Builders and maintainers of control cabinets need a general-purpose plug-in relay with its socket. The wiring stays on the socket. When a relay wears out, an electrician pulls it by hand and plugs in another, which cannot go in the wrong way round. It must be plain from the front whether the relay is pulled in, and the contacts should be open to inspection without dismantling. The cabinet is dry but dusty, and has a fuse and an earthed rail. Each half must also work with the octal relays and sockets already in the field.

We expect to sell 500,000 sets a year. This is a cheap commodity, and cost decides most orders. The maker has, in house or nearby, die casting, turning, presses, moulding, heading, grinding, spring making, plating, winding and soldering, with catalogue suppliers for fasteners, wire, contacts and electronic parts.

| Subject | Target or limit |
|---|---|
| Plug (IEC 60067) | eight 2.36 mm pins, 45° apart on a 17.45 mm circle, 11 mm long; keyed 7.8 mm post, 14 mm long |
| Pin use | coil 2, 7; commons 1, 8; normally closed 4, 5; normally open 3, 6 |
| Contacts | two changeover, 10 A at 240 V AC; at least 1 mm² all along the load path |
| Coil | 110 V AC, 50 or 60 Hz; pulls in at 88 V; no chatter; at most 2 VA held |
| Mounting | rail 35 ± 0.3 x 7.5 x 1 mm (IEC 60715), or two M4 pan-head screws 33 mm apart |
| Size on the rail | 46 mm along it, 65 mm across, 90 mm high from its back |
| Mass of the set | 130 g |
| Plugging and unplugging | 20 to 70 N |
| Terminals | wire to 2.5 mm², 0.8 N m, 100 N push of a screwdriver |
| Side push on relay | 50 N, 45 mm above the socket |
| Insulation | 2 kV between circuits; mouldings round live parts UL 94 V-0 |

# The design

**Eight wires in 46 mm**

I start with the socket, because the rail limits it. A 2.5 mm² wire under an M3.5 screw wants a 7 mm square washer, and with walls between the bays that makes a pitch of 9.7 mm. Eight bays in one row would take 78 mm of rail. Four on each side take 39 mm, so the socket has two rows with the octal face between them, and the body comes to 41.2 mm along the rail.

Each circuit is one phosphor bronze strip, 0.6 mm thick and tinned: a screw pad at one end, a U-shaped grip at the other. A pin springs each of the grip's two leaves open by 0.4 mm, for about 5 N a leaf. Eight grips, two leaves, 5 N and a friction of 0.4 give 32 N to unplug. Plugging in also has to open the leaves, which I estimate at 52 N.

The pad is 8.6 mm wide and its bay 7.8 mm, so the bay's walls hold it down. A square nut sits under the pad, and the clamping force closes between screw and nut instead of loading the plastic. With a 1.8 mm wire and the 1 mm washer in place, the 7 mm screw still has 3.6 mm left below the pad for a 3.5 mm nut.

Barriers in the body run down to a bottom plate and give every conductor a closed cell. The plate also carries the nuts, supports the grips and forms three hooks for one lip of the rail. A sliding latch takes the other lip. Its 45-degree wedge bears on the lip's lower corner, which pushes the rail against the seat and towards the hooks, so the socket does not rattle or creep. For panel mounting there are two recessed M4 holes. Two slots take a hold-down clip.

**A magnet to close at 88 V and keep quiet**

A rectifier would give steady pull, but it adds diodes and somewhere to solder them. A copper ring round part of the pole delays the flux there, so some pull remains when the rest passes through zero. One stamping does it, and I choose that.

The coil could stand upright with the armature flat on top. The fixed contacts would then sit near the roof, on copper brackets some 30 mm tall. With the coil lying down, the armature hangs upright in front of it, the blades hang straight down, and the brackets stand only 14.3 mm above the base.

The coil has 9,000 turns of 0.071 mm wire. At 110 V and 50 Hz the peak flux is 110 / (4.44 x 50 x 9,000) = 5.5e-5 Wb, a little less after the drop in the copper. The core is four 1.5 mm leaves, 6 mm high: 36 mm² and 1.53 T. Yoke and armature should be no narrower where they carry the whole flux. The yoke is 21 mm wide and 2 mm thick, and loses 3 mm to the spring's anchor: 36 mm². The armature is 18 mm wide between its hinge notches and 2 mm thick: 36 mm² again. A 1 mm armature would have to carry 3.1 T, which steel cannot. All three are DC01 steel, which is cheap and blanks well.

The armature rocks on the yoke's front edge. That edge is ground to the same distance from the rear leg as the pole face has from the core's shoulders, 19 mm, so the armature closes flat.

**Gap, force and one spring**

The pole's centre is 16.9 mm below the hinge and the contacts are 25.7 mm below it. A swing of 3.1 degrees opens 0.9 mm at the pole and moves the contacts 1.39 mm. At pole height the contacts would have only that 0.9 mm, less than the gap itself. The gap is 0.94 mm, and the remaining 0.45 mm bends the blades, 0.15 on the break side and 0.3 on the make side.

A blade is phosphor bronze, 3.6 x 0.3 mm, with 12 mm free, and widens to 4.9 mm in the carrier. Its stiffness is 3 x 110,000 x 0.0081 / 12³ = 1.55 N/mm, so 0.3 mm of overtravel gives 0.46 N on a make contact. On the break side the return spring sets the force: 2.8 N at 4.3 mm above the hinge is 12 N mm, or 0.23 N on each of two contacts. Gap and overtravel are set by bending the copper brackets.

Both blades are moulded into one plastic carrier, staked to the armature. It puts walls between the live blades and the iron. Flexible 1 mm² leads run from the blades' tags to the common pins.

For the indicator I prefer a lever to a lamp, which would need its own circuit and shows voltage, not movement. A fork on the carrier moves the orange frame's bar by 0.63 mm, 8.3 mm above its axle. The frame's top, 26 mm up, moves 2 mm and comes under a clear strip in the cover's matt field.

**Making half a million**

At this volume dies and moulds pay for themselves. Body, plate, base, bobbin and carrier are glass-filled PBT, V-0, which is stiff and stands the heat of the terminals. The cover is clear polycarbonate, the indicator nylon, and the latch acetal, because it slides and has sprung arms. The mouldings have draft and are cored to even walls. Conductors, blades, brackets and yoke come from progressive dies. The pins are headed brass tubes, so that leads and coil ends pass through them and are soldered at the tips. Screws with captive washers, silver contact rivets, wire and tape are bought.

For the relay, brackets with their contacts go on the base, and the pins come up from below and are flared. The core goes through the wound bobbin and is staked to the yoke; then come the armature and the return spring. The leads are threaded into their pins as the yoke's feet are pressed into the base. After soldering, the indicator goes in, the contacts are set and the cover snaps on. For the socket, conductors drop into the upturned body, the plate with its nuts is heat staked, and latch, spring and screws follow.

**Check against the brief**

- Plug and pin use: pins met, 2.36 mm thick and 11 long on a 17.45 mm circle. Draft brings the post to 7.87 mm at the socket's face, which this socket's 8.4 mm hole clears; the fit in sockets already in the field, and of relays from the field in this one, is to be tested. The key admits the relay one way only.
- Load path of 1 mm²: met. A blade's free part has 1.08 mm². From the carrier up it is 4.9 mm wide, which leaves 3.9 x 0.3 = 1.17 mm² beside its 1 mm key hole and 3.4 x 0.3 = 1.02 beside its solder eye; at 3.6 mm it would have only 0.78 and 0.63 there. The socket strips have about 1.1 at their narrowest. The 10 A rating is to be tested for temperature.
- Coil: to be tested. I estimate 1.2 W and 2 VA held, right at the limit. At 88 V the mean pull on the open armature is about 20 N mm at 50 Hz, and 60 Hz leaves less, about 20 x (50/60)² = 14. Against the return spring's 12 N mm that is a thin margin; a spring of 18 would keep the relay from pulling in at 60 Hz. The light spring leaves 0.23 N on each break contact; if a test shows that this cannot carry 10 A, the magnet must grow. If a warm coil misses 88 V or takes over 2 VA, the winding must be worked out again. Every relay needs a test for pull-in and hum.
- Mounting: met, for the rail and for screws. The channel is 0.3 mm wider on the latch's side, where the wedge takes up the slack. That makes it 35.62 mm at its narrow ends, 0.32 more than the widest rail; with even sides it would have 35.32 mm there and leave nothing for moulding tolerance. The latch reaches 1.05 mm under the lip, and the screw holes are 33 mm apart.
- Size: met. It is 41.2 mm along the rail, 55.5 across (57.5 with the latch drawn) and 80.8 high, against 46, 65 and 90.
- Mass: met, 115 g of 130.
- Plugging: 52 N in and 32 N out by estimate, within the 20 to 70 N; to be tested with real pins.
- Terminals: the wire fits. The 0.8 N m is to be tested. So is the 100 N push, since I expect the bottom plate to yield from about 110 N, a thin margin; if it fails, its 1.6 mm floor must be thicker.
- Side push: 50 N at 45 mm is 2.25 N m. If the hollow post took it all, it would see 55 MPa, where glass-filled PBT breaks at some 130 when cool. The post's sharp root, heat and the latch's hold on the rail are still to be worked out, then tested.
- Insulation: 2 kV to be tested. The mouldings round live parts are V-0; the acetal latch is not, and lies outside the bottom plate.
- Visible state and contacts: met, by the indicator and the clear cover. Pulled in, the frame's 2 mm top fills the 1.2 mm clear strip; released, the fork's play lets about 0.1 mm of it show. The contacts stand above the base's block.
- Dust: not shown. The cover has no seal, only 0.1 mm of play round the base, and creepage under dust must be worked out.
- Cost: not costed. Pieces, tools and assembly must be priced before release.

Some smaller risks stay open. The slot for the copper ring narrows the pole, and its smaller tooth saturates; the least pull in each cycle must be calculated. Flaring stretches a pin's rim by 44%, so that end may need softening first, which a trial must settle. The anchor is lanced from the yoke without relief slots, to save iron, and the ends of the cut may tear; slots would call for a wider yoke. The fine coil wires hang free between the bobbin's posts and their pins, and need a guide that isn't in the model yet.

design.py (build123d, millimetres) builds the pieces and their assembly, and ends with product, the parts list, where each made piece names the folder of its shop programs. Part 1 of 2:

FILE: design.py
"""Octal plug-in relay, two changeover poles, on its rail socket. The contacts lie toward -x."""
from math import cos, pi, radians, sin, tan
from build123d import *


DRAFT = 0.6
PLAY = 0.2  # between pieces that only locate each other
SIDES = (1, -1)
ADD, CUT = Mode.ADD, Mode.SUBTRACT

# Octal plug (IEC 60067): pins 1 to 8 run anticlockwise from the key at +x
PIN_D, PIN_CIRCLE, PIN_LENGTH, PIN_TIP, PIN_HOLE = 2.36, 17.45, 11, 0.25, 2.5
POST_D, POST_LENGTH, KEY_W, KEY_R = 7.8, 14, 2.2, 5
PINS = {n: (PIN_CIRCLE / 2 * cos(radians(45 * n - 22.5)), PIN_CIRCLE / 2 * sin(radians(45 * n - 22.5))) for n in range(1, 9)}
COLLAR_D, COLLAR_H, COLLAR_UP, PIN_BORE, FLARE_D, FLARE_H = 3.6, 0.6, 0.2, 1.5, 3.4, 0.4

# Socket: half length, half width and heights above its feet
SOCKET_X, SOCKET_Y, SOCKET_Z, WALL = 25.5, 20.1, 17, 1.4
CORNER_X, CORNER_OUT, SEAM_X = 23, 0.5, 10
BOSS_R, SEAT_Z = 12.8, 23.5
BOSS_T = 0.85  # the boss's wall stands clear of the grips' lips when the pins spread them
RAIL_X, RAIL_Z, RAIL_T, RAIL_SLACK = 17.7, 3.8, 1, 0.3  # channel for the top-hat rail 35 x 7.5 (IEC 60715), wider on the latch's side
FOOT_X, FOOT_L = 7, 3.6
BAY_PITCH, BAY_W, BAY_X, LEDGE_X, SILL_W, SILL_Z = 9.7, 7.8, 13.7, 16.3, 6, 7.4
BAYS = [BAY_PITCH * (n - 1.5) for n in range(4)]
PARTITIONS = [BAY_PITCH * n for n in (-1, 0, 1)]
MOUNT_Y, MOUNT_D, MOUNT_W, MOUNT_Z = 16.5, 4.5, 8.4, 14.5  # for two M4 pan-head screws (ISO 7045), 33 apart
CLIP_X, CLIP_Y, CLIP_Z, CLIP_BAR_Z = (8.3, 13.3), 17.2, 9, 12.5  # slots for a hold-down clip
INNER_X, INNER_Y = SOCKET_X - WALL, BAYS[-1] + BAY_W / 2
SCREW_X, SCREW_D, SCREW_L, SCREW_PITCH, HEAD_D, HEAD_H = 20.1, 3.5, 7, 0.6, 6.5, 2.4
TERMINALS = [(s * SCREW_X, y) for s in SIDES for y in BAYS]
WASHER_W, WASHER_T, SCREW_UP = 7, 1, 0.1  # with no wire in, the screws are not tight
NECK_D, NECK_L = 3.1, 1.3  # the washer is captive on the screw's plain neck
NUT_W, NUT_H, NUT_BITE = 5.2, 3.5, 0.1  # pressed between crush ribs; fully engaged with a 2.5 mm2 wire under the washer
PAD_Z, PAD_W, PAD_ROOT, STRIP_T, STRIP_R = 9.7, 8.6, 14.5, 0.6, 1.2  # a pad is wider than its bay, whose walls hold it down
GRIP_W, GRIP_FLOOR, GRIP_LEAN, GRIP_FLARE, GRIP_LIP = 3.2, 2, 10, 40, 1  # a pin is gripped between two leaves
GRIP_BITE = 0.4  # each leaf is sprung open so far, and presses with 5 N at 260 MPa
GRIP_Y = GRIP_FLOOR / 2 + STRIP_R + STRIP_T
GRIP_LEAF = (GRIP_FLOOR / 2 + (2 * STRIP_R + STRIP_T) * cos(radians(GRIP_LEAN)) - STRIP_R - STRIP_T - PIN_D / 2 + GRIP_BITE) / sin(radians(GRIP_LEAN))
BARRIER_T, PLATE_Z, TRAY_Z = 1.1, 5.4, RAIL_Z - RAIL_T
PEG_D, PEG_HEAD_D, PEG_HEAD_H, PEGS = 2.2, 3.4, 0.7, [(x * 9, y * 15.5) for x in SIDES for y in SIDES]  # staked under the bottom plate
HOOK_X, LIP_W, LIP_Z = 16.3, 1.8, TRAY_Z - 0.15  # hooks and latch reach under the rail's lips
LATCH_TRAVEL, LATCH_Z, WING_Z, NOSE_X, NOSE_Z, WEDGE_X = 2, (PLAY, LIP_Z), 1.4, -15.8, 2.05, -16.7
GUIDE_X, TAB_X, TAB_Y, ARM_Y, ARM_ROOT, BARB = (-INNER_X + 0.1, -RAIL_X - RAIL_SLACK), -30, 4.2, (5.3, 6.3), -20, 0.7
LATCH_SPRING = {"wire": 0.4, "outer": 3, "active_coils": 5, "free_length": 7.1, "fitted_length": 5.7, "ends": "closed"}
LATCH_SEAT, LATCH_SPRING_Z, GROOVE_Y = -INNER_X - 0.07, 2.55, LATCH_SPRING["outer"] / 2 + 0.15  # the spring bears on the end wall

# Relay base and cover
BODY, COVER_Z, COVER_H, COVER_T, ROOF_T = 34.8, 27.5, 49, 1.25, 1.4  # the cover narrows to 34 at its top, for draft
WINDOW_L, WINDOW_Z = 11, (30.5, 34)
GATE_AT, GATE_D, DIMPLE_R, DIMPLE_H = (0, -7), 1.6, 9, 0.3
STACK_RIBS, STACK_RIB_H = [((0.3, 10.7), (12.5, 13.7)), ((13, 14.2), (5, 12.3))], 0.6
FIELD_X, FIELD_Y, FIELD_DEPTH, SIGHT_X, SIGHT_Y = (-15.3, -8.5), 8.7, 0.2, (-12.6, -11.4), 5.8
REAR_RIB_X, FRONT_RIB_X, FRONT_RIB_Y, FRONT_RIB_L = 11.2, -14.7, (7.7, 9.1), 11
BASE_R, FLANGE_H, DECK_Z, DECK_T, BLOCK_Z, TANG_Z = 16.05, 2, 30, 1.7, 37.3, 32
LUG_L, LUG_OUT, LUG_WALL_X, BLOCK_X = 10, 0.65, 6.5, -5
SEAT_RING_D, POST_BORE, PIN_BOSS_D, RIB_H, RIB_R = (23.8, 26.1), 5, 4.2, 3, (3, 11.5)

# Magnet: the armature rocks on the upper front edge of the yoke
HINGE_X, HINGE_Z, SWING = -6, 67.2, 3.1
YOKE_X, YOKE_Y, YOKE_T, YOKE_R, EAR_Y, EAR_Z = 15, 10.5, 2, 1, 12.5, 63.2
TONGUE_Y, TONGUE_Z, ARCH_Z, WAIST_Z, NOTCH_Z = 4.4, 35.6, 38.8, 42, (56.5, 59.5)
PRONG_W, PRONG_L, TANG_W, TANG_L = 2, 2, 3, 5
HINGE_Y = 11.2  # half width of the armature and over the yoke's prongs: as far as the pole's middle, the iron keeps the core's section
TOOTH_BITE, TOOTH_H, TOOTH_L = 0.1, 0.3, 1.6  # two barbs on each edge of a foot bite into the base
ANCHOR_ROOT, ANCHOR_W, ANCHOR_NECK, ANCHOR_UP, BEND_K = 9.4, 3, 2, 6.3, 0.38
CORE_Z, CORE_H, TAIL_H, LEAF_T, LEAVES, STAKE_L = 50.3, 6, 3.8, 1.5, 4, 0.55
STACK_PLAY = 0.2  # a side, for four leaves of precision strip, 1.5 +/- 0.04 (EN 10140); the stake spreads them
POLE_H, POLE_L, RING_BAR, RING_RIM, RING_T, RING_SUNK, SHADED_H = 9, 2.2, 1.5, 2, 1.2, 0.35, 4.7
CORE_W, BOBBIN_X = LEAF_T * LEAVES, (HINGE_X + POLE_L, YOKE_X - YOKE_T)
FLANGE_T, FLANGE_Y, BOBBIN_FOOT, COIL_R, TAPE_T = 1.2, 11.8, DECK_Z + RIB_H + PLAY - CORE_Z, 10, 0.15
TIE_Z, TIE_L, START_Z, START_DEPTH = -7, 1.2, (4.3, 5.5), 0.4  # posts for the coil's ends, and a groove for its start
SPRING_UP = 4.3  # the spring pulls with 2.8 N; pull-in is set by bending its anchor
RETURN_SPRING = {"wire": 0.5, "outer": 4.7, "active_coils": 10, "free_length": 14.4, "fitted_length": 17.4, "ends": "hooks"}

# Armature, carrier and blades, measured from the hinge with the armature closed
ARMATURE_T, WEB_X, WEB_Y, CARRIER_Y, CHEEK_Y, CARRIER_LOW = 2, -3, 7.2, 13.5, 12.4, -22
TIP_Y, TIP_Z = 5, -21.7  # the armature's lower corners are cut off at 45 degrees, clear of the make brackets
RIM_Y, RIM_T, RIM_X = 5.7, 1, 0.8  # a rim of the carrier screens those edges, and ends beside the shading ring
SHOULDER_Y, SHOULDER_Z, VALLEY_Y, VALLEY_Z, NECK_Y, TAIL_Z = 10.4, 2.5, (2.3, 5.4), 0.6, 1.2, 7.3
HOLDER_X, HOLDER_Y, HOLDER_Z, CHEEK_X = -8.2, 13.8, (-13.7, -4.8), (-3.4, 1.8)
HORN_X, HORN_Y, HORN_Z, POST_Z = 0.3, 8.2, (5.1, 6.5), (-1.2, 2.7)
STUD_D, STUD_HEAD_D, STUD_HEAD_H, STUDS = 2, 3.2, 0.7, [(7.9, -9.9), (-7.9, -9.9)]
BLADE_X, BLADE_T, BLADE_W, POLE_Y, CONTACT_DOWN = -4, 0.3, 3.6, 10.3, 25.7
LEAF_ROOM = 1  # behind a leaf, to the floor of a drafted groove in the web
TAG_W, TAG_Z, TAG_LEAN, TAG_L, TAG_EYE = 4.9, -5.9, 25, 4.9, 3.3  # the solder tag leans away from the magnet, and keeps 1 mm2 beside its eye
KINK_Z, KINK, KINK_R, KINK_FREE = -15, 2, 2, 0.8  # a free blade is bent a little further, toward the break contact
CONTACT_D, CONTACT_H, CONTACT_DOME, SHANK_D, CONTACT_GAP = 4, 1, 8, 2, 0.94  # gap and 0.3 of overtravel (0.46 N) are set by bending the brackets
BRACKET_T, BRACKET_W, EYE_R = 0.6, 5, 2
DRIVE_X, DRIVE_Z, DRIVE_D, DRIVE_SLOT, DRIVE_W = -5.5, -11.7, 1.4, 1.6, 2.6
REST = Location((HINGE_X, 0, HINGE_Z), (0, SWING, 0))
BLADE_TIP = Location((0, 0, KINK_Z), (0, KINK, 0)) * Pos(0, 0, -CONTACT_DOWN - KINK_Z)
TAG = Location((0, 0, TAG_Z), (0, -TAG_LEAN, 0))
CONTACT_AT = (REST * Pos(BLADE_X, 0, 0) * BLADE_TIP).position
STACK = BLADE_T / 2 + 2 * CONTACT_H + 0.03
CLOSED_X, OPEN_X = CONTACT_AT.X - STACK, CONTACT_AT.X + STACK + CONTACT_GAP  # the brackets' faces

# Indicator, measured from its axle
AXLE_X, AXLE_Z, AXLE_D, AXLE_Y, JOURNAL_D, BEARING_Y = -13.8, 47.5, 2.2, 12.7, 1.6, (2.2, 3.4)
LEG_Y, FLAG_Z, FLAG_SWING = (5.3, 6.7), (25.2, 27), (-0.5, 4.8)  # the swing includes the fork's play
DRIVE_AT = (REST * Pos(DRIVE_X, 0, DRIVE_Z)).position
BAR_AT = DRIVE_AT - Vector(AXLE_X, 0, AXLE_Z)

LEAD_D = 1.9  # flexible lead, 1 mm2, soldered at both ends


def outline(corners):
    """A flat face through corners (u, v) or (u, v, radius)."""
    face = Face(Wire.make_polygon([c[:2] for c in corners]))
    face = face if face.normal_at().Z > 0 else Face(Wire.make_polygon([c[:2] for c in corners[::-1]]))
    for u, v, radius in (c for c in corners if c[2:] and c[2]):
        face = face.fillet_2d(radius, [face.vertices().sort_by_distance((u, v, 0))[0]])
    return face


def both(half):
    """Corners on the +u side, then their mirror images."""
    return half + [(-u, *rest) for u, *rest in half[::-1] if u]


def band(line, width, radius):
    """Corners of a strip or wall along a middle line, with that inside radius at each bend."""
    points, left, right = [Vector(p) for p in line], [], []
    ways = [(b - a).normalized() for a, b in zip(points, points[1:])]
    for point, a, b in zip(points, ways[:1] + ways, ways + ways[-1:]):
        out, turn = Vector(0, 0, 1).cross(a + b) * (width / 2 / (1 + a.dot(b))), a.cross(b).Z
        for edge, s in ((left, 1), (right, -1)):
            corner = point + out * s
            edge.append((corner.X, corner.Y, 0 if a == b else radius + width * (s * turn < 0)))
    return left + right[::-1]


def prism(corners, w, plane=Plane.XY, draft=0, mode=ADD):
    """Extrudes an outline from w[0] to w[1] along the plane's normal; with draft it narrows toward w[1]."""
    solid = Solid.extrude(outline(corners), (0, 0, abs(w[1] - w[0])))
    if draft:
        solid = solid.draft(solid.faces().sort_by(Axis.Z)[1:-1], Plane.XY, draft)
    add((solid if w[1] > w[0] else solid.mirror(Plane.XY)).moved(plane.offset(w[0]).location), mode=mode)


def block(u, v, w, plane=Plane.XY, r=0, draft=DRAFT, mode=ADD):
    """A drafted rib, pad or pocket; a single number stands for the same size to both sides."""
    (u0, u1), (v0, v1) = (s if isinstance(s, tuple) else (-s, s) for s in (u, v))
    prism([(u0, v0, r), (u1, v0, r), (u1, v1, r), (u0, v1, r)], w, plane, draft if abs(w[1] - w[0]) > 3 else 0, mode)


def peg(at, d, w, plane=Plane.XY, draft=0, mode=ADD):
    """A round boss or hole from w[0] to w[1]; with draft it narrows toward w[1]."""
    length = abs(w[1] - w[0])
    solid = Solid.make_cone(d / 2, d / 2 - length * radians(draft), length) if draft else Solid.make_cylinder(d / 2, length)
    add(solid.moved(plane.location * Location((*at, w[0]), (0 if w[1] > w[0] else 180, 0, 0))), mode=mode)


def elbow(x, z, radius, t, y, toward):
    """A right-angle bend about (x, z) between y[0] and y[1], in the quarter that lies toward (+-x, +-z)."""
    with BuildSketch(Plane.XZ.offset(-min(y)), mode=Mode.PRIVATE) as ring:
        with Locations((x, z)):
            Circle(radius + t)
            Circle(radius, mode=CUT)
            Rectangle(2 * (radius + t), 2 * (radius + t), align=[Align.MIN if s > 0 else Align.MAX for s in toward], mode=Mode.INTERSECT)
    extrude(ring.sketch, abs(y[1] - y[0]), dir=(0, 1, 0))


def on(side, *sizes):
    return tuple(side * size for size in sizes)


# ---- Relay

def make_cover():
    roof, wall, ear = COVER_H - ROOF_T, BODY / 2 - COVER_T, EAR_Z + 2 * PLAY - COVER_Z
    slot = YOKE_T / 2 + PLAY
    with BuildPart() as cover:
        block(BODY / 2, BODY / 2, (0, COVER_H), r=1.1, draft=0.5)
        fillet(cover.edges().group_by(Axis.Z)[-1], 0.4)
        block(wall, wall, (0, roof), r=0.8, draft=0.5, mode=CUT)
        fillet(cover.faces().filter_by_position(Axis.Z, roof - 0.01, roof + 0.01).edges(), 0.25)
        block(FIELD_X, FIELD_Y, (COVER_H, COVER_H - FIELD_DEPTH), mode=CUT)  # matt field round the indicator's window
        block(SIGHT_X, SIGHT_Y, (COVER_H - FIELD_DEPTH, COVER_H + 0.1))
        for s in SIDES:
            block(WINDOW_L / 2, on(s, wall - 1, BODY), tuple(z - COVER_Z for z in WINDOW_Z), draft=0, mode=CUT)
            block((REAR_RIB_X, wall + 0.1), on(s, YOKE_Y + 0.3, EAR_Y), (roof, ear - 2.4))  # straddles the yoke's ear and takes a knock off its feet
            prism([(YOKE_X - YOKE_T / 2 + u, v) for u, v in both([(slot, ear), (slot + 0.05, ear - 1.5), (slot + 0.5, ear - 2.4)])], on(-s, YOKE_Y, EAR_Y), Plane.XZ, mode=CUT)
            block((-wall - 0.1, FRONT_RIB_X), on(s, *FRONT_RIB_Y), (roof, roof - FRONT_RIB_L))  # flanks the indicator
            for x, y in STACK_RIBS:
                block(on(s, *x), on(s, *y), (COVER_H - FIELD_DEPTH, COVER_H + STACK_RIB_H), r=0.4)
        with Locations((*GATE_AT, COVER_H + DIMPLE_R - DIMPLE_H)):
            Sphere(DIMPLE_R, rotation=(90, 0, 0), mode=CUT)
        with Locations((*GATE_AT, roof + DIMPLE_R - DIMPLE_H)):
            add(Solid.make_sphere(DIMPLE_R, angle1=-90, angle2=-70))  # keeps the wall even under the gate's dimple
        peg(GATE_AT, GATE_D, (COVER_H - 0.5, COVER_H + STACK_RIB_H))
    return cover.part


def make_base():
    under, low = DECK_Z - DECK_T, COVER_Z - FLANGE_H
    edge, catch = POLE_Y + BRACKET_W / 2 + PLAY, WINDOW_Z[0] + PLAY
    with BuildPart() as base:
        block(BODY / 2, BODY / 2, (COVER_Z, low), r=1.1)
        block(BASE_R, BASE_R, (COVER_Z, DECK_Z), r=0.7)
        block(YOKE_X + 0.05, YOKE_X + 0.05, (low, under), r=0.7, mode=CUT)
        peg((0, 0), SEAT_RING_D[1], (under, SEAT_Z), draft=DRAFT)  # ring that seats on the socket
        peg((0, 0), SEAT_RING_D[0], (SEAT_Z, under), draft=DRAFT, mode=CUT)
        peg((0, 0), POST_D + 0.15, (under, SEAT_Z - POST_LENGTH), draft=0.5)
        chamfer(base.edges().group_by(Axis.Z)[0], 0.7)
        block((3, KEY_R + 0.1), KEY_W / 2 + 0.1, (under, SEAT_Z - POST_LENGTH + 1.5))
        peg((0, 0), POST_BORE, (DECK_Z, SEAT_Z - POST_LENGTH + 1.5), draft=DRAFT, mode=CUT)
        for n, at in PINS.items():
            peg(at, PIN_BOSS_D, (under, SEAT_Z + COLLAR_UP + COLLAR_H), draft=DRAFT)
            if at[0] > 0:
                peg(at, PIN_BOSS_D, (DECK_Z, DECK_Z + BRACKET_T))  # stands in for a bracket's foot
            peg(at, PIN_HOLE, (SEAT_Z, DECK_Z + 1), mode=CUT)
        # contact block: it keeps the brackets from turning
        back, side, heel = CLOSED_X - BRACKET_T - PLAY, BASE_R - WALL, POLE_Y - BRACKET_W / 2 - 1.2
        prism([(x, y, *r) for y, x, *r in both([(0, -BASE_R), (BASE_R, -BASE_R, 0.7), (BASE_R, BLOCK_X), (side, BLOCK_X), (side, OPEN_X + 0.6), (edge, OPEN_X + 0.6), (edge, OPEN_X - PLAY), (heel + 0.3, OPEN_X - PLAY),
              (heel + 0.3, OPEN_X - 1.3), (side, OPEN_X - 1.3), (side, back + 1.4), (edge, back + 1.4), (edge, back)])], (DECK_Z, BLOCK_Z), draft=DRAFT)
        # a rib between each pin and the next; those between the poles and between make and break run into the block
        for angle in (0, 45, 90, -45, -90):
            block(RIB_R, BARRIER_T / 2, (DECK_Z, DECK_Z + RIB_H), Plane.XY.rotated((0, 0, angle)))
        block((back - 0.5, -RIB_R[0]), BARRIER_T / 2, (DECK_Z, DECK_Z + RIB_H))
        for s in SIDES:
            rib = [(OPEN_X - 0.75, heel + 1.5), (OPEN_X - 0.75, heel), (-heel, heel), (-2.2, 2.2)]
            prism(band([(x, s * y) for x, y in rib], BARRIER_T, 0.2), (DECK_Z, DECK_Z + RIB_H))
            block((AXLE_X - 2.1, AXLE_X + 2.1), on(s, BEARING_Y[0] - 0.15, BEARING_Y[1] + 0.15), (DECK_Z, AXLE_Z + 1.5))  # indicator's bearing
            seat = JOURNAL_D / 2 + 0.1
            prism([(AXLE_X + u, AXLE_Z + v, r) for u, v, r in both([(seat, -JOURNAL_D / 2, seat - 0.1), (seat, 2, 0)])], on(-s, 1, 5), Plane.XZ, mode=CUT)
            block((BLOCK_X - 0.5, LUG_WALL_X), on(s, side, BASE_R), (DECK_Z, WINDOW_Z[1] + 0.5))
            prism([(s * (BASE_R - 0.5), catch), (s * (BASE_R + LUG_OUT), catch), (s * (BASE_R + LUG_OUT), WINDOW_Z[0] + 1.3),
                   (s * (BASE_R - 0.5), WINDOW_Z[1] + 0.2)], (-LUG_L / 2, LUG_L / 2), Plane.YZ)
            block(LUG_L / 2 + 0.2, on(s, BASE_R, BODY), (low, COVER_Z), mode=CUT)
            boss = on(s, YOKE_Y - TANG_W - 1.3, YOKE_Y + 1.3)  # blind seat for a foot of the yoke
            block((YOKE_X - YOKE_T - 1.2, BASE_R), boss, (DECK_Z, TANG_Z), r=0.5)
            block((YOKE_X - YOKE_T - 2, BASE_R), boss, (under, low))
            block((YOKE_X - YOKE_T, YOKE_X), on(s, YOKE_Y - TANG_W, YOKE_Y), (TANG_Z, TANG_Z - TANG_L - 0.3), draft=0, mode=CUT)
    return base.part


def make_pin(flared=True):
    """A tube: the leads are drawn through and soldered at its tip"""
    top = DECK_Z + BRACKET_T - SEAT_Z
    with BuildPart() as pin:
        peg((0, 0), PIN_D, (-PIN_LENGTH, top))
        chamfer(pin.edges().group_by(Axis.Z)[0], PIN_TIP)
        peg((0, 0), COLLAR_D, (COLLAR_UP, COLLAR_UP + COLLAR_H))
        if flared:
            peg((0, 0), FLARE_D, (top, top + FLARE_H))
        else:
            peg((0, 0), PIN_D, (top, top + FLARE_H * (FLARE_D**2 - PIN_BORE**2) / (PIN_D**2 - PIN_BORE**2)))
        peg((0, 0), PIN_BORE, (-PIN_LENGTH, top + 3), mode=CUT)
    return pin.part

def make_bracket(closed, side):
    """A fixed contact's bracket."""
    x = CLOSED_X - BRACKET_T if closed else OPEN_X
    px, py = PINS[4 if closed else 3]
    heel, bent = x + 2 * BRACKET_T, DECK_Z + 2 * BRACKET_T
    y0, y1, bevel = POLE_Y - BRACKET_W / 2, POLE_Y + BRACKET_W / 2, EYE_R * tan(pi / 8)
    if closed:
        foot = [(heel, y0), (heel, py + 1.7, 1), (px - EYE_R, py - 0.4, 1), (px - EYE_R, py - EYE_R, 1), (px + EYE_R, py - EYE_R, 1.5), (px + EYE_R, py + bevel, 1.5),
                (px + bevel, py + EYE_R, 1.5), (heel + 3.5, py + EYE_R, 1), (heel + 2.3, py + EYE_R + 1.2, 1), (heel + 2.3, y1, 1), (heel, y1)]
    else:
        foot = [(heel, y0), (px - bevel - (y0 - py + EYE_R), y0, 1), (px - bevel, py - EYE_R, 1.5), (px + EYE_R, py - EYE_R, 1.5), (px + EYE_R, y1 - 2, 1), (px, y1, 1), (heel, y1)]
    with BuildPart() as bracket:
        prism([(u, side * v, *r) for u, v, *r in foot], (DECK_Z, DECK_Z + BRACKET_T))
        elbow(heel, bent, BRACKET_T, BRACKET_T, on(side, y0, y1), (-1, -1))
        top = CONTACT_AT.Z + BRACKET_W / 2
        prism([(side * y0, bent), (side * y1, bent), (side * y1, top, 2), (side * y0, top, 2)], (x, x + BRACKET_T), Plane.YZ)
        peg((side * POLE_Y, CONTACT_AT.Z), SHANK_D + 0.1, (x, x + BRACKET_T), Plane.YZ, mode=CUT)
        peg((px, side * py), PIN_HOLE, (DECK_Z, bent), mode=CUT)
    return bracket.part

def make_contact(grip, double):
    """A silver-faced rivet as set in a strip from z = 0 to -grip."""
    with BuildPart() as contact:
        peg((0, 0), CONTACT_D, (0, CONTACT_H))
        with Locations((0, 0, CONTACT_H - CONTACT_DOME)):
            Sphere(CONTACT_DOME, mode=Mode.INTERSECT)
        if double:
            mirror(about=Plane.XY.offset(-grip / 2))
        else:
            peg((0, 0), 1.5 * SHANK_D, (-grip, -grip - 0.6))
        peg((0, 0), SHANK_D + 0.1, (0, -grip))
    return contact.part


def anchor_outline():
    """The spring anchor above its bend: across, and along from the bend."""
    seat, top = SPRING_UP - YOKE_R, ANCHOR_UP - YOKE_R
    notch = [(ANCHOR_W / 2, seat - 1.3, 0.5), (ANCHOR_NECK / 2, seat - 0.5, 0.4), (ANCHOR_NECK / 2, seat + 0.4, 0.4), (ANCHOR_W / 2, seat + 0.8, 0.4)]  # seats the spring's hook
    return both([(ANCHOR_W / 2, 0), *notch, (ANCHOR_W / 2, top, 0.8)])


def anchor_window():
    """Where the anchor lay in the yoke's top before it was lanced and bent up."""
    allowance = pi / 2 * (YOKE_R + BEND_K * YOKE_T)
    return [(ANCHOR_ROOT - (v + allowance if v else 0), u, *r) for u, v, *r in anchor_outline()]


def make_yoke(stock=0):
    """Its hinge edge is ground as far from the rear leg as the pole is from the core's shoulders."""
    bend_x, bend_z, end = YOKE_X - YOKE_T - YOKE_R, HINGE_Z - YOKE_T - YOKE_R, TANG_Z - TANG_L
    inner, prong, rear = YOKE_Y - TANG_W, HINGE_Y - PRONG_W, (YOKE_X - YOKE_T, YOKE_X)
    root = TOOTH_BITE - TOOTH_H
    teeth = [(root, end, 0.4), *[(out, end + n * TOOTH_L + up) for n in (1, 2) for out, up in ((TOOTH_BITE, -0.2), (TOOTH_BITE, 0), (root, 0))], (0, TANG_Z - 0.8)]
    foot = [(TONGUE_Y, TONGUE_Z, 1.4), (TONGUE_Y, ARCH_Z, 1.2), (inner - 0.5, ARCH_Z, 1.2), (inner - 0.5, TANG_Z), (inner, TANG_Z),
            *[(inner - out, *rest) for out, *rest in teeth[::-1]], *[(YOKE_Y + out, *rest) for out, *rest in teeth]]
    flank = [(YOKE_Y, WAIST_Z, 1), (EAR_Y, WAIST_Z + 2, 1), (EAR_Y, NOTCH_Z[0], 0.6), (YOKE_Y, NOTCH_Z[0], 1), (YOKE_Y, NOTCH_Z[1], 1), (EAR_Y, NOTCH_Z[1] + 1.5, 1),
             (EAR_Y, EAR_Z, 0.8), (YOKE_Y, EAR_Z, 0.8), (YOKE_Y, bend_z)]
    top = [(YOKE_Y, bend_x), (YOKE_Y, HINGE_X + 3, 1), (HINGE_Y, HINGE_X + 1.5, 1), (HINGE_Y, HINGE_X - PRONG_L, 0.5), (prong, HINGE_X - PRONG_L, 0.5), (prong, HINGE_X - stock)]
    with BuildPart() as yoke:
        prism(both(foot + flank), rear, Plane.YZ)
        elbow(bend_x, bend_z, YOKE_R, YOKE_T, (-YOKE_Y, YOKE_Y), (1, 1))
        prism([(x, y, *r) for y, x, *r in both(top)], (HINGE_Z - YOKE_T, HINGE_Z))
        prism(anchor_window(), (HINGE_Z - YOKE_T, HINGE_Z), mode=CUT)
        elbow(ANCHOR_ROOT, HINGE_Z + YOKE_R, YOKE_R, YOKE_T, (-ANCHOR_W / 2, ANCHOR_W / 2), (-1, -1))
        prism([(u, HINGE_Z + YOKE_R + v, *r) for u, v, *r in anchor_outline()], (ANCHOR_ROOT - YOKE_R - YOKE_T, ANCHOR_ROOT - YOKE_R), Plane.YZ)
        block(CORE_W / 2 + STACK_PLAY, (CORE_Z - TAIL_H / 2 - 0.1, CORE_Z + TAIL_H / 2 + 0.1), rear, Plane.YZ, mode=CUT)
    return yoke.part


def make_lamination(staked=True, stock=0):
    """One leaf of the core, lying flat: x as in the relay, y up from the coil's axis."""
    slot, floor, head = SHADED_H - POLE_H / 2, HINGE_X + RING_SUNK + RING_T, TAIL_H + 0.7
    end = YOKE_X + STAKE_L * (1 if staked else head / TAIL_H)
    half = [(POLE_H / 2, HINGE_X - stock), (POLE_H / 2, BOBBIN_X[0]), (CORE_H / 2, BOBBIN_X[0]), (CORE_H / 2, BOBBIN_X[1]), (TAIL_H / 2, BOBBIN_X[1]), (TAIL_H / 2, end)]
    with BuildPart() as leaf:
        prism([(x, y) for y, x in both(half)], (0, LEAF_T))
        block((HINGE_X - stock, floor), (slot, slot + RING_BAR), (0, LEAF_T), mode=CUT)
        if staked:
            block((YOKE_X, end), head / 2, (0, LEAF_T))
            chamfer(leaf.faces().sort_by(Axis.X)[-1].edges(), 0.2)
            for y in (slot, -POLE_H / 2 - 0.25):
                block((HINGE_X + 0.1, HINGE_X + RING_SUNK), (y, y + 0.25), (0, LEAF_T))  # lips over the shading ring
    return leaf.part


def make_shading_ring():
    with BuildPart() as ring:
        block(CORE_W / 2 + STACK_PLAY + RING_RIM, (-SHADED_H / 2 - RING_RIM, SHADED_H / 2 + RING_BAR - 0.05), (0, RING_T), r=1.2)
        block(CORE_W / 2 + STACK_PLAY, SHADED_H / 2 + 0.05, (0, RING_T), mode=CUT)
    return ring.part


TUBE = both([(0, -CORE_H / 2 - 1.3), (CORE_W / 2 + 1.2, -CORE_H / 2 - 1.15, 1.2), (CORE_W / 2 + 1.2, CORE_H / 2 + 1.15, 1.2), (0, CORE_H / 2 + 1.3)])
SPOOL_X = (BOBBIN_X[0], BOBBIN_X[1] - PLAY)
COIL_X = (SPOOL_X[0] + FLANGE_T, SPOOL_X[1] - FLANGE_T)


def make_bobbin():
    top, foot = HINGE_Z - YOKE_T - PLAY - CORE_Z, BOBBIN_FOOT
    with BuildPart() as bobbin:
        tie = [(FLANGE_Y, TIE_Z - 0.6), (FLANGE_Y + TIE_L, TIE_Z - 0.5, 0.3), (FLANGE_Y + TIE_L, TIE_Z + 0.5, 0.3), (FLANGE_Y, TIE_Z + 0.6)]
        prism(both([(FLANGE_Y, foot, 1), *tie, (FLANGE_Y, top, 1)]), (BOBBIN_X[0], COIL_X[0]), Plane.YZ)
        block(COIL_R + 1, COIL_R + 1, (SPOOL_X[1], COIL_X[1]), Plane.YZ, r=3)
        for s in SIDES:  # the flanges thin toward their edges
            prism([(COIL_X[0], 0), (COIL_X[1], 0), (COIL_X[1] + 0.15, s * 14), (COIL_X[0] - 0.15, s * 14)], (foot, top), mode=CUT)
            peg((s * COIL_R * 0.8, 0), 1.2, (SPOOL_X[1], BOBBIN_X[1]), Plane.YZ)  # pips take up the end play when the core is staked
        block((COIL_X[0] - START_DEPTH, COIL_X[0] + 1), START_Z, (FLANGE_Y + 1, 0), Plane.XZ, mode=CUT)
        prism(TUBE, SPOOL_X, Plane.YZ)
        for mouth in SPOOL_X:
            block(CORE_W / 2 + STACK_PLAY + 0.1, CORE_H / 2 + 0.25, (mouth, sum(BOBBIN_X) / 2), Plane.YZ, mode=CUT)
    return bobbin.part


def make_winding():
    with BuildPart() as winding:
        peg((0, 0), 2 * (COIL_R - TAPE_T), COIL_X, Plane.YZ)
        prism(TUBE, COIL_X, Plane.YZ, mode=CUT)
    return winding.part


def make_tape():
    with BuildPart() as tape:
        peg((0, 0), 2 * COIL_R, COIL_X, Plane.YZ)
        peg((0, 0), 2 * (COIL_R - TAPE_T), COIL_X, Plane.YZ, mode=CUT)
    return tape.part


def make_armature():
    notch, low, plate = HINGE_Y - PRONG_W - PLAY, -YOKE_T - 0.3, (-ARMATURE_T, 0)
    flank = [(TIP_Y, TIP_Z, 2.5), (HINGE_Y, TIP_Z + HINGE_Y - TIP_Y, 2.5), (HINGE_Y, low, 0.5), (notch, low), (notch, 0)]
    ear = [(SHOULDER_Y, 0, 0.5), (SHOULDER_Y, SHOULDER_Z, 0.8), (VALLEY_Y[1], SHOULDER_Z, 0.8), (VALLEY_Y[1], VALLEY_Z, 0.3), (VALLEY_Y[0], VALLEY_Z, 0.3)]
    tail = [(VALLEY_Y[0], SPRING_UP - 1.3, 0.5), (NECK_Y, SPRING_UP - 0.7, 0.4), (NECK_Y, SPRING_UP + 0.4, 0.4), (NECK_Y + 0.9, SPRING_UP + 0.9, 0.4), (NECK_Y + 0.9, TAIL_Z, 1.8)]
    with BuildPart() as armature:
        prism(both(flank + ear + tail), plate, Plane.YZ)
        for at in STUDS:
            peg(at, STUD_D + 0.1, plate, Plane.YZ, mode=CUT)
    return armature.part


def make_blade():
    strip, low, tag = (-2, 2), -30, Plane(TAG * Plane.YZ.location)
    root = (TAG * Pos(0, 0, 1)).position
    with BuildPart() as blade:
        prism(both([(TAG_W / 2, 0), (TAG_W / 2, HOLDER_Z[0] + 1.7), (BLADE_W / 2, HOLDER_Z[0] + 1), (BLADE_W / 2, -CONTACT_DOWN + 2.9, 1), (2.4, -CONTACT_DOWN + 1.7, 1), (2.4, -CONTACT_DOWN - 2.4, 2)]), strip, Plane.YZ)
        prism(band([(root.X, root.Z), (0, TAG_Z), (0, KINK_Z), ((low - KINK_Z) * tan(radians(KINK)), low)], BLADE_T, KINK_R), (-3, 3), Plane.XZ, mode=Mode.INTERSECT)
        prism(both([(TAG_W / 2, 0.9), (TAG_W / 2, TAG_L, 1)]), (-BLADE_T / 2, BLADE_T / 2), tag)
        peg((0, TAG_EYE), 1.5, strip, tag, mode=CUT)  # solder eye
        peg((0, sum(HOLDER_Z) / 2), 1, strip, Plane.YZ, mode=CUT)  # key for the plastic
        peg((0, 0), SHANK_D + 0.1, strip, Plane(BLADE_TIP * Rot(0, 90, 0)), mode=CUT)
    return blade.part


def make_carrier(staked=True):
    web, shelf, blade = (WEB_X, -ARMATURE_T), DRIVE_Z - 1.2, make_blade()
    y0, y1 = VALLEY_Y[0] + 0.4, VALLEY_Y[1] - 0.3
    horn = [(y0, VALLEY_Z + 0.2), (y1, VALLEY_Z + 0.2), (y1, POST_Z[1]), (HORN_Y, POST_Z[1]), (HORN_Y, HORN_Z[0], 0.5), (CARRIER_Y, HORN_Z[0], 0.4),
            (CARRIER_Y, HORN_Z[1], 0.6), (y1, HORN_Z[1], 0.6), (y1, POST_Z[1] + 1.3), (y0, POST_Z[1] + 1.3, 0.5)]
    edge, groove = CHEEK_Y + 0.3, BLADE_X + BLADE_T / 2 + LEAF_ROOM
    corner = CARRIER_LOW + edge - RIM_Y - RIM_T
    rim = [(RIM_Y + RIM_T, CARRIER_LOW), (edge, corner), (edge, corner + 1.5 * RIM_T), (RIM_Y, CARRIER_LOW + RIM_T / 2), (RIM_Y, CARRIER_LOW)]
    apron = both([*rim[:2], (edge, HOLDER_Z[0]), (WEB_Y, HOLDER_Z[0]), (WEB_Y, VALLEY_Z + 0.2)])
    with BuildPart() as carrier:
        prism(apron, web, Plane.YZ)  # the web widens behind the leaves, and screens them from the armature
        for s in SIDES:
            holder = on(s, WEB_Y, HOLDER_Y)
            block(holder, HOLDER_Z, (BLADE_X, -ARMATURE_T), Plane.YZ)
            block(holder, HOLDER_Z, (BLADE_X, HOLDER_X), Plane.YZ)
            block(on(s, WEB_Y + 1.3, HOLDER_Y - 1.3), (HOLDER_Z[0] + 1.3, HOLDER_Z[1] - 1.3), (HOLDER_X, BLADE_X - 1.2), Plane.YZ, r=0.6, mode=CUT)
            for x in CHEEK_X:
                block(on(s, CHEEK_Y, CARRIER_Y), (CARRIER_LOW, POST_Z[1]), (WEB_X, x), Plane.YZ)  # cheek that screens the magnet
            # a wall between the solder tag and the magnet, and a rim between the leaf and the armature
            prism([(CHEEK_X[0], HOLDER_Z[1]), (-PRONG_L - 0.3, HOLDER_Z[1]), (-PRONG_L - 0.3, VALLEY_Z + 0.6), (CHEEK_X[0] + 0.15, VALLEY_Z + 0.6)], on(-s, WEB_Y - 0.5, edge), Plane.XZ)
            prism([(s * u, *rest) for u, *rest in rim], (-ARMATURE_T, RIM_X), Plane.YZ, DRAFT)
            prism([(WEB_X, HOLDER_Z[0]), (WEB_X, CARRIER_LOW), (groove + (HOLDER_Z[0] - CARRIER_LOW) * tan(radians(DRAFT)), CARRIER_LOW), (groove, HOLDER_Z[0])],
                  on(-s, POLE_Y - BLADE_W / 2, POLE_Y + BLADE_W / 2), Plane.XZ, mode=CUT)
            block(on(s, y0, CARRIER_Y - 0.5), (VALLEY_Z, POST_Z[1]), web, Plane.YZ)
            block(on(s, HINGE_Y + 0.3, CARRIER_Y - 0.5), POST_Z, (WEB_X, HORN_X), Plane.YZ)
            prism([(s * u, *rest) for u, *rest in horn], (WEB_X, HORN_X), Plane.YZ)
            peg((s * (CARRIER_Y - 0.9), POST_Z[1] + LEAD_D + 0.4), 1.2, (WEB_X, HORN_X), Plane.YZ)  # bead that pinches the flexible lead under the horn, and relieves its solder joint
            add(blade.moved(Location((BLADE_X, s * POLE_Y, 0))), mode=CUT)
        # fork that drives the indicator
        tip, fork = DRIVE_X - DRIVE_SLOT / 2, (shelf - 0.5, DRIVE_Z + 1.3)
        block(DRIVE_W, (shelf - 1.2, shelf), (WEB_X, tip - 1.1), Plane.YZ)
        block(DRIVE_W - 0.1, fork, (WEB_X, DRIVE_X + DRIVE_SLOT / 2), Plane.YZ)
        block(DRIVE_W / 2, fork, (tip, tip - 1.1), Plane.YZ)
        block(DRIVE_W / 2, (shelf - 0.1, fork[1]), (0, tip), Plane.YZ, draft=0, mode=CUT)
        for at in STUDS:
            peg(at, STUD_D, (-ARMATURE_T, 0 if staked else STUD_HEAD_H * (STUD_HEAD_D / STUD_D) ** 2), Plane.YZ)
            if staked:
                peg(at, STUD_HEAD_D, (0, STUD_HEAD_H), Plane.YZ)
    return carrier.part


def make_indicator():
    with BuildPart() as flag:
        peg((0, 0), JOURNAL_D, (-AXLE_Y, AXLE_Y), Plane.XZ)
        peg((0, 0), AXLE_D, (0.25 - BEARING_Y[0], BEARING_Y[0] - 0.25), Plane.XZ)
        prism(both([(LEG_Y[0], FLAG_Z[0] - 0.6, 1.5), (LEG_Y[0], 0), (LEG_Y[1], 0), (LEG_Y[1], FLAG_Z[1], 0.5)]), (-1, 0.2), Plane.YZ)
        block(LEG_Y[1], FLAG_Z, (0.2, 1), Plane.YZ, r=0.5)
        for s in SIDES:
            peg((0, 0), AXLE_D, on(s, BEARING_Y[1] + 0.25, AXLE_Y), Plane.XZ)
            block(on(s, *LEG_Y), (BAR_AT.Z - 1.2, BAR_AT.Z + 1.2), (0.2, BAR_AT.X + 0.9), Plane.YZ)
        peg((BAR_AT.X, BAR_AT.Z), DRIVE_D, (-LEG_Y[0], LEG_Y[0]), Plane.XZ)
    return flag.part


def make_spring(spring):
    with BuildPart() as coil:
        peg((0, 0), spring["outer"], (0, spring["fitted_length"]))
        peg((0, 0), spring["outer"] - 2 * spring["wire"], (0, spring["fitted_length"]), mode=CUT)
    return coil.part


# ---- Socket

def hollow(out):
    """The outline of the socket's inside, so much larger; it widens round the outer pads"""
    half = [(PAD_ROOT - out, INNER_Y + out), (PAD_ROOT - out, BAYS[-1] + PAD_W / 2 + 0.1 + out), (INNER_X + out, BAYS[-1] + PAD_W / 2 + 0.1 + out)]
    return both(half + [(x, -y) for x, y in half[::-1]])

def make_socket_body(staked=True):
    ceiling, roof, strip = SOCKET_Z - WALL, SEAT_Z - WALL, PAD_Z + STRIP_T
    corner = [(SOCKET_X, SOCKET_Y + CORNER_OUT, 0.4), (CORNER_X, SOCKET_Y + CORNER_OUT), (CORNER_X - CORNER_OUT, SOCKET_Y)]
    plan = both([(x, -y, *r) for x, y, *r in corner[::-1]] + corner)
    (x1, y1), (x2, y2) = PINS[1], PINS[2]  # the stepped barrier runs between these pins' grips, and on under the partition
    barrier = [((x1 + x2) / 2, y2 - y1), ((x1 + x2) / 2, 2 * y1), (x1 + 2.2, 2 * y1), (BAY_X - 0.5, BAY_PITCH), (SOCKET_X, BAY_PITCH)]
    barrier = [(-x, y) for x, y in barrier[::-1]] + barrier
    with BuildPart() as body:
        for z in (SOCKET_Z, 0):
            prism(plan, (RAIL_Z, z), draft=DRAFT)
        for s in SIDES:
            prism([(s * (SOCKET_X - 1.9), SOCKET_Z + 0.5), (s * (SOCKET_X + 0.5), SOCKET_Z - 1.9), (s * (SOCKET_X + 0.5), SOCKET_Z + 0.5)], (-25, 25), Plane.XZ, mode=CUT)
            block(on(s, SEAM_X - 0.2, SEAM_X + 0.2), 25, (SOCKET_Z, SOCKET_Z - 0.2), mode=CUT)
            block(on(s, FOOT_X + FOOT_L / 2, RAIL_X + RAIL_SLACK * (s < 0)), 25, (0, RAIL_Z), mode=CUT)
        block(FOOT_X - FOOT_L / 2, 25, (0, RAIL_Z), mode=CUT)
        peg((0, 0), 2 * BOSS_R, (SOCKET_Z - 0.2, SEAT_Z), draft=DRAFT)
        # hollow underside: barriers down to the bottom plate give each conductor a closed cell, which locates its pad and its grip
        with BuildPart(mode=CUT):
            prism(hollow(0.1), (0, strip), draft=DRAFT)
            block(BAY_X - WALL, INNER_Y - 0.05, (strip, ceiling))
            peg((0, 0), 2 * (BOSS_R - BOSS_T), (ceiling, roof), draft=DRAFT)
            peg((0, 0), POST_D + 2.8, (roof, PLATE_Z), draft=DRAFT, mode=CUT)
            block((3, KEY_R + 1.35), KEY_W / 2 + 1.3, (roof, PLATE_Z), mode=CUT)
            for line in ([(-SOCKET_X, 0), (SOCKET_X, 0)], [(0, -BOSS_R), (0, BOSS_R)], barrier, [(x, -y) for x, y in barrier]):
                prism(band(line, BARRIER_T, 0.2), (roof, PLATE_Z), draft=0.5, mode=CUT)
            for s in SIDES:
                block(MOUNT_W / 2 + WALL, on(s, y2 + GRIP_Y, SOCKET_Y), (roof, MOUNT_Z - WALL), r=0.4, mode=CUT)
        for at in PEGS:
            peg(at, PEG_D + 1, (ceiling, PLATE_Z), draft=DRAFT)
            peg(at, PEG_D, (PLATE_Z, RAIL_Z - (0 if staked else PEG_HEAD_H * (PEG_HEAD_D / PEG_D) ** 2)))
            if staked:
                peg(at, PEG_HEAD_D, (RAIL_Z, RAIL_Z - PEG_HEAD_H))
        for s in SIDES:
            for y in BAYS:
                block(on(s, BAY_X - 0.08, SOCKET_X + 2), (y - BAY_W / 2 - 0.08, y + BAY_W / 2 + 0.08), (SOCKET_Z, PAD_Z), mode=CUT)
                block(on(s, INNER_X - 1, SOCKET_X + 2), (y - SILL_W / 2, y + SILL_W / 2), (PAD_Z, SILL_Z), mode=CUT)
            block(on(s, BAY_X - 0.3, LEDGE_X), INNER_Y + 0.3, (strip, strip + 1.2))  # ledge that holds the conductors down
            # mounting hole in its recess
            block(MOUNT_D / 2 + WALL, on(s, y2 + GRIP_Y + 0.1, INNER_Y + 1), (MOUNT_Z - WALL, RAIL_Z), r=0.8)
            block(MOUNT_W / 2 + 0.1, on(s, MOUNT_Y - MOUNT_W / 2 - 0.1, 25), (SEAT_Z, MOUNT_Z), r=0.6, mode=CUT)
            block(MOUNT_D / 2 + WALL - 0.2, on(s, MOUNT_Y - MOUNT_D / 2 - WALL + 0.2, MOUNT_Y - 1), (RAIL_Z, 0), r=0.6)  # foot under the screw
            for z, d in ((MOUNT_Z, MOUNT_D + 0.2), (0, MOUNT_D + 0.1)):
                peg((0, s * MOUNT_Y), d, (z, RAIL_Z), draft=DRAFT, mode=CUT)
            # clip slot with its bar
            block(on(s, CLIP_X[0] - 1.2, CLIP_X[1] + 0.3), on(s, CLIP_Y - 1.2, INNER_Y + 0.5), (ceiling, strip))
            block(on(s, CLIP_X[0] - 1.1, CLIP_X[1] + 1.1), on(s, CLIP_Y - 1.1, INNER_Y + 0.5), (strip, CLIP_Z - 1.2))
            block(on(s, *CLIP_X), on(s, CLIP_Y, CLIP_Y + 1.2), (SOCKET_Z, CLIP_BAR_Z), mode=CUT)
            block(on(s, *CLIP_X), on(s, SOCKET_Y - 0.7, 25), (SOCKET_Z, CLIP_BAR_Z), mode=CUT)
            block(on(s, *CLIP_X), on(s, CLIP_Y, 25), (CLIP_BAR_Z, CLIP_Z), draft=0, mode=CUT)
        # gate for the latch, round a tongue that seats its spring
        gate = both([(GROOVE_Y - PLAY, WING_Z - 0.15), (GROOVE_Y - PLAY, TRAY_Z), (ARM_Y[1] + 0.15, TRAY_Z), (ARM_Y[1] + 0.15, 0)])
        prism(gate, (-SOCKET_X - 1, -INNER_X + 1), Plane.YZ, mode=CUT)
        # octal face
        peg((0, 0), POST_D + 0.6, (SEAT_Z, PLATE_Z), draft=DRAFT, mode=CUT)
        block((3, KEY_R + 0.35), KEY_W / 2 + 0.35, (SEAT_Z, PLATE_Z), mode=CUT)
        for at in PINS.values():
            peg(at, PIN_HOLE + 2 * PLAY, (SEAT_Z, roof), mode=CUT)
    return body.part


def make_conductor(outer, side):
    """Screw pad, strip and sprung grip for one pin."""
    (px, py), bay = PINS[2 if outer else 1], BAYS[3 if outer else 2]
    neck, y0, y1 = px + GRIP_W / 2 + STRIP_T, py - GRIP_FLOOR / 2, py + GRIP_FLOOR / 2
    end, low, high = SCREW_X + WASHER_W / 2, bay - PAD_W / 2, bay + PAD_W / 2
    if outer:
        near = [(neck - 0.2, y0, 0.5), (neck + 0.6, y0 + 0.25, 0.5), (BAY_X - 3.9, y0 + 0.25, 1), (BAY_X - 0.9, low, 1)]
        far = [(PAD_ROOT + 1.5, high, 0.5), (PAD_ROOT, CLIP_Y - 1.7, 0.5), (BAY_X - 1, CLIP_Y - 1.7, 1), (neck + 0.6, y1 + 1.8, 1)]
    else:
        near, far = [(neck, y0, 0.4), (neck + 1, low, 0.5)], [(BAY_X, high, 1)]
    plan = [(px - GRIP_W / 2, y0), *near, (end, low, 0.5), (end, high, 0.5), *far, (neck, y1, 0.4), (px - GRIP_W / 2, y1)]
    heel, knee = ((STRIP_R + STRIP_T / 2) * tan(radians(angle / 2)) for angle in (90 + GRIP_LEAN, GRIP_FLARE))
    leaf = [Vector(GRIP_FLOOR / 2 + heel, PAD_Z + STRIP_T / 2)]
    for length, angle in ((heel + GRIP_LEAF + knee, GRIP_LEAN), (knee + GRIP_LIP, GRIP_LEAN - GRIP_FLARE)):
        leaf.append(leaf[-1] + Vector(0, length).rotate(Axis.Z, angle))
    grip = [(side * py - p.X, p.Y) for p in leaf[::-1]] + [(side * py + p.X, p.Y) for p in leaf]
    with BuildPart() as conductor:
        prism([(u, side * v, *r) for u, v, *r in plan], (PAD_Z, PAD_Z + STRIP_T))
        prism(band(grip, STRIP_T, STRIP_R), (px - GRIP_W / 2, px + GRIP_W / 2), Plane.YZ)
        peg((SCREW_X, side * bay), SCREW_D + 2 * PLAY, (PAD_Z, PAD_Z + STRIP_T), mode=CUT)
    return conductor.part


def make_bottom_plate():
    post, pocket, tray = (BAY_W / 2 - 0.1, BAY_W / 2), NUT_W / 2 + 0.15, (RAIL_X, INNER_X - 0.1)
    wide, wing, crest = BAYS[-1] + PAD_W / 2, BAY_PITCH + LIP_W / 2, NUT_W / 2 - NUT_BITE
    with BuildPart() as plate:
        prism(hollow(-0.1), (RAIL_Z, PLATE_Z))
        for s in SIDES:
            block(on(s, tray[0] + RAIL_SLACK * (s < 0), tray[1]), wide, (RAIL_Z, TRAY_Z))  # thicker beside the rail, to close the screws' wells
            block(MOUNT_D / 2 + WALL + PLAY, on(s, PINS[2][1] + GRIP_Y, 25), (RAIL_Z, PLATE_Z), mode=CUT)
        for x, y in PINS.values():  # ribs carry the grips
            block((x - GRIP_W / 2, x + GRIP_W / 2), (y - 0.55, y + 0.55), (PLATE_Z, PAD_Z))
        with Locations(*TERMINALS):  # a post with a nut's pocket and a screw's well under each pad
            block(*post, (PLATE_Z, PAD_Z), r=0.4)
            block(pocket, pocket, (PAD_Z, PAD_Z - NUT_H), mode=CUT)
            peg((0, 0), SCREW_D + 0.5, (PAD_Z, RAIL_Z), mode=CUT)
            with PolarLocations(0, 4):
                prism([(crest, PAD_Z - NUT_H), (pocket + 0.1, PAD_Z - NUT_H), (pocket + 0.1, PAD_Z - 0.1), (crest, PAD_Z - 1)], (-0.3, 0.3), Plane.XZ)
        chamfer([edge for edge in plate.edges().filter_by(GeomType.CIRCLE).filter_by_position(Axis.Z, RAIL_Z - 0.01, RAIL_Z + 0.01) if edge.is_closed], 0.8)
        for at in PEGS:
            peg(at, PEG_D + PLAY, (RAIL_Z, PLATE_Z), mode=CUT)
        # guides for the latch, a foot and the hooks stand on the panel, and take a screwdriver's push
        for s in SIDES:
            block(GUIDE_X, on(s, wing, wing + WALL), (TRAY_Z, 0))
            block(GUIDE_X, on(s, wing - LIP_W, wing), (WING_Z - 0.1, 0))
            block((-SOCKET_X, GUIDE_X[1]), on(s, wing - LIP_W, wing), (TRAY_Z, PLATE_Z), mode=CUT)
        block((-SOCKET_X, 0), GROOVE_Y, (TRAY_Z, LATCH_SPRING_Z + GROOVE_Y), mode=CUT)
        block((tray[1] - WALL, tray[1]), wide, (TRAY_Z, 0))
        for y in PARTITIONS:
            block((RAIL_X, RAIL_X + 1.6), (y - 3, y + 3), (TRAY_Z, 0))
            prism([(HOOK_X, LIP_Z), (RAIL_X, LIP_Z), (RAIL_X, 0.6), (HOOK_X + 0.6, 0.6), (HOOK_X, 1.7)], (-y - LIP_W / 2, -y + LIP_W / 2), Plane.XZ)
            block((HOOK_X, RAIL_X), (y - LIP_W / 2, y + LIP_W / 2), (RAIL_Z, PLATE_Z), mode=CUT)
    return plate.part


def make_latch():
    front, rear, (low, top) = 0.1 - RAIL_X, LATCH_SEAT + LATCH_TRAVEL, LATCH_Z
    wide, seat, catch, rise = BAY_PITCH - LIP_W / 2 - PLAY, LATCH_SEAT + LATCH_SPRING["fitted_length"], -SOCKET_X + 0.02, WEDGE_X + RAIL_X
    arm = [(ARM_ROOT, ARM_Y[0]), (ARM_ROOT, ARM_Y[1]), (catch, ARM_Y[1]), (catch, ARM_Y[1] + BARB), (catch - 0.4, ARM_Y[1] + BARB), (catch - 2, ARM_Y[1] - PLAY), (catch - 2, ARM_Y[0])]
    with BuildPart() as latch:
        block((rear, front), wide, (WING_Z, low))
        block((rear, front), wide + LIP_W, (WING_Z, top))
        prism([(front, low), (NOSE_X, NOSE_Z), (NOSE_X, top - 0.3), (NOSE_X - 0.4, top), (front, top)], (-wide, wide), Plane.XZ)  # nose with a lead-in on both faces
        prism([(WEDGE_X, top), (-RAIL_X, top + rise), (seat, top + rise), (seat, top)], (PLAY - GROOVE_Y, GROOVE_Y - PLAY), Plane.XZ)  # wedge that the spring drives against the rail's edge
        block((TAB_X, rear), TAB_Y, LATCH_Z)
        block((TAB_X, seat), GROOVE_Y, (top, LATCH_SPRING_Z - GROOVE_Y + 0.1), mode=CUT)
        block((TAB_X + WALL, -SOCKET_X - WALL), 2.7, LATCH_Z, r=0.4, mode=CUT)  # eye for a screwdriver
        for s in SIDES:  # barbed arms snap through the end wall, and stop the latch when there is no rail
            block((rear, ARM_ROOT), on(s, TAB_Y, ARM_Y[1] + 1.1), LATCH_Z, mode=CUT)
            prism([(x, s * y) for x, y in arm], LATCH_Z)
    return latch.part


def make_screw():
    with BuildPart() as screw:
        peg((0, 0), HEAD_D, (0, HEAD_H))
        fillet(screw.edges().group_by(Axis.Z)[-1], 1.5)
        for angle in (0, 90):
            prism(both([(0.5, 0.6), (2.1, HEAD_H)]), (-0.45, 0.45), Plane.XZ.rotated((0, 0, angle)), mode=CUT)
        block(HEAD_D, 0.45, (HEAD_H, HEAD_H - 0.9), mode=CUT)
        peg((0, 0), NECK_D, (0, -NECK_L))
        peg((0, 0), SCREW_D, (-NECK_L, -SCREW_L))
        chamfer(screw.edges().group_by(Axis.Z)[0], 0.45)
    return screw.part


def make_washer():
    with BuildPart() as washer:
        block(WASHER_W / 2, WASHER_W / 2, (0, WASHER_T), r=0.6)
        peg((0, 0), NECK_D + 0.1, (0, WASHER_T), mode=CUT)
    return washer.part


def make_nut():
    with BuildPart() as nut:
        block(NUT_W / 2, NUT_W / 2, (0, NUT_H), r=0.4, draft=0)
        peg((0, 0), SCREW_D, (0, NUT_H), mode=CUT)
    return nut.part


if __name__ == "__main__":
    ends, along_x, coil = [Rot(0, 0, 0), Rot(0, 0, 180)], Rot(0, 90, 0), Pos(0, 0, CORE_Z)
    screw, washer, nut, pin, leaf, blade = make_screw(), make_washer(), make_nut(), make_pin(), make_lamination(), make_blade()
    fixed, moving = make_contact(BRACKET_T, False), make_contact(BLADE_T, True)
    tail = (REST * Pos(-ARMATURE_T - 0.7, 0, SPRING_UP)).position  # the hook's crown, round the armature's neck
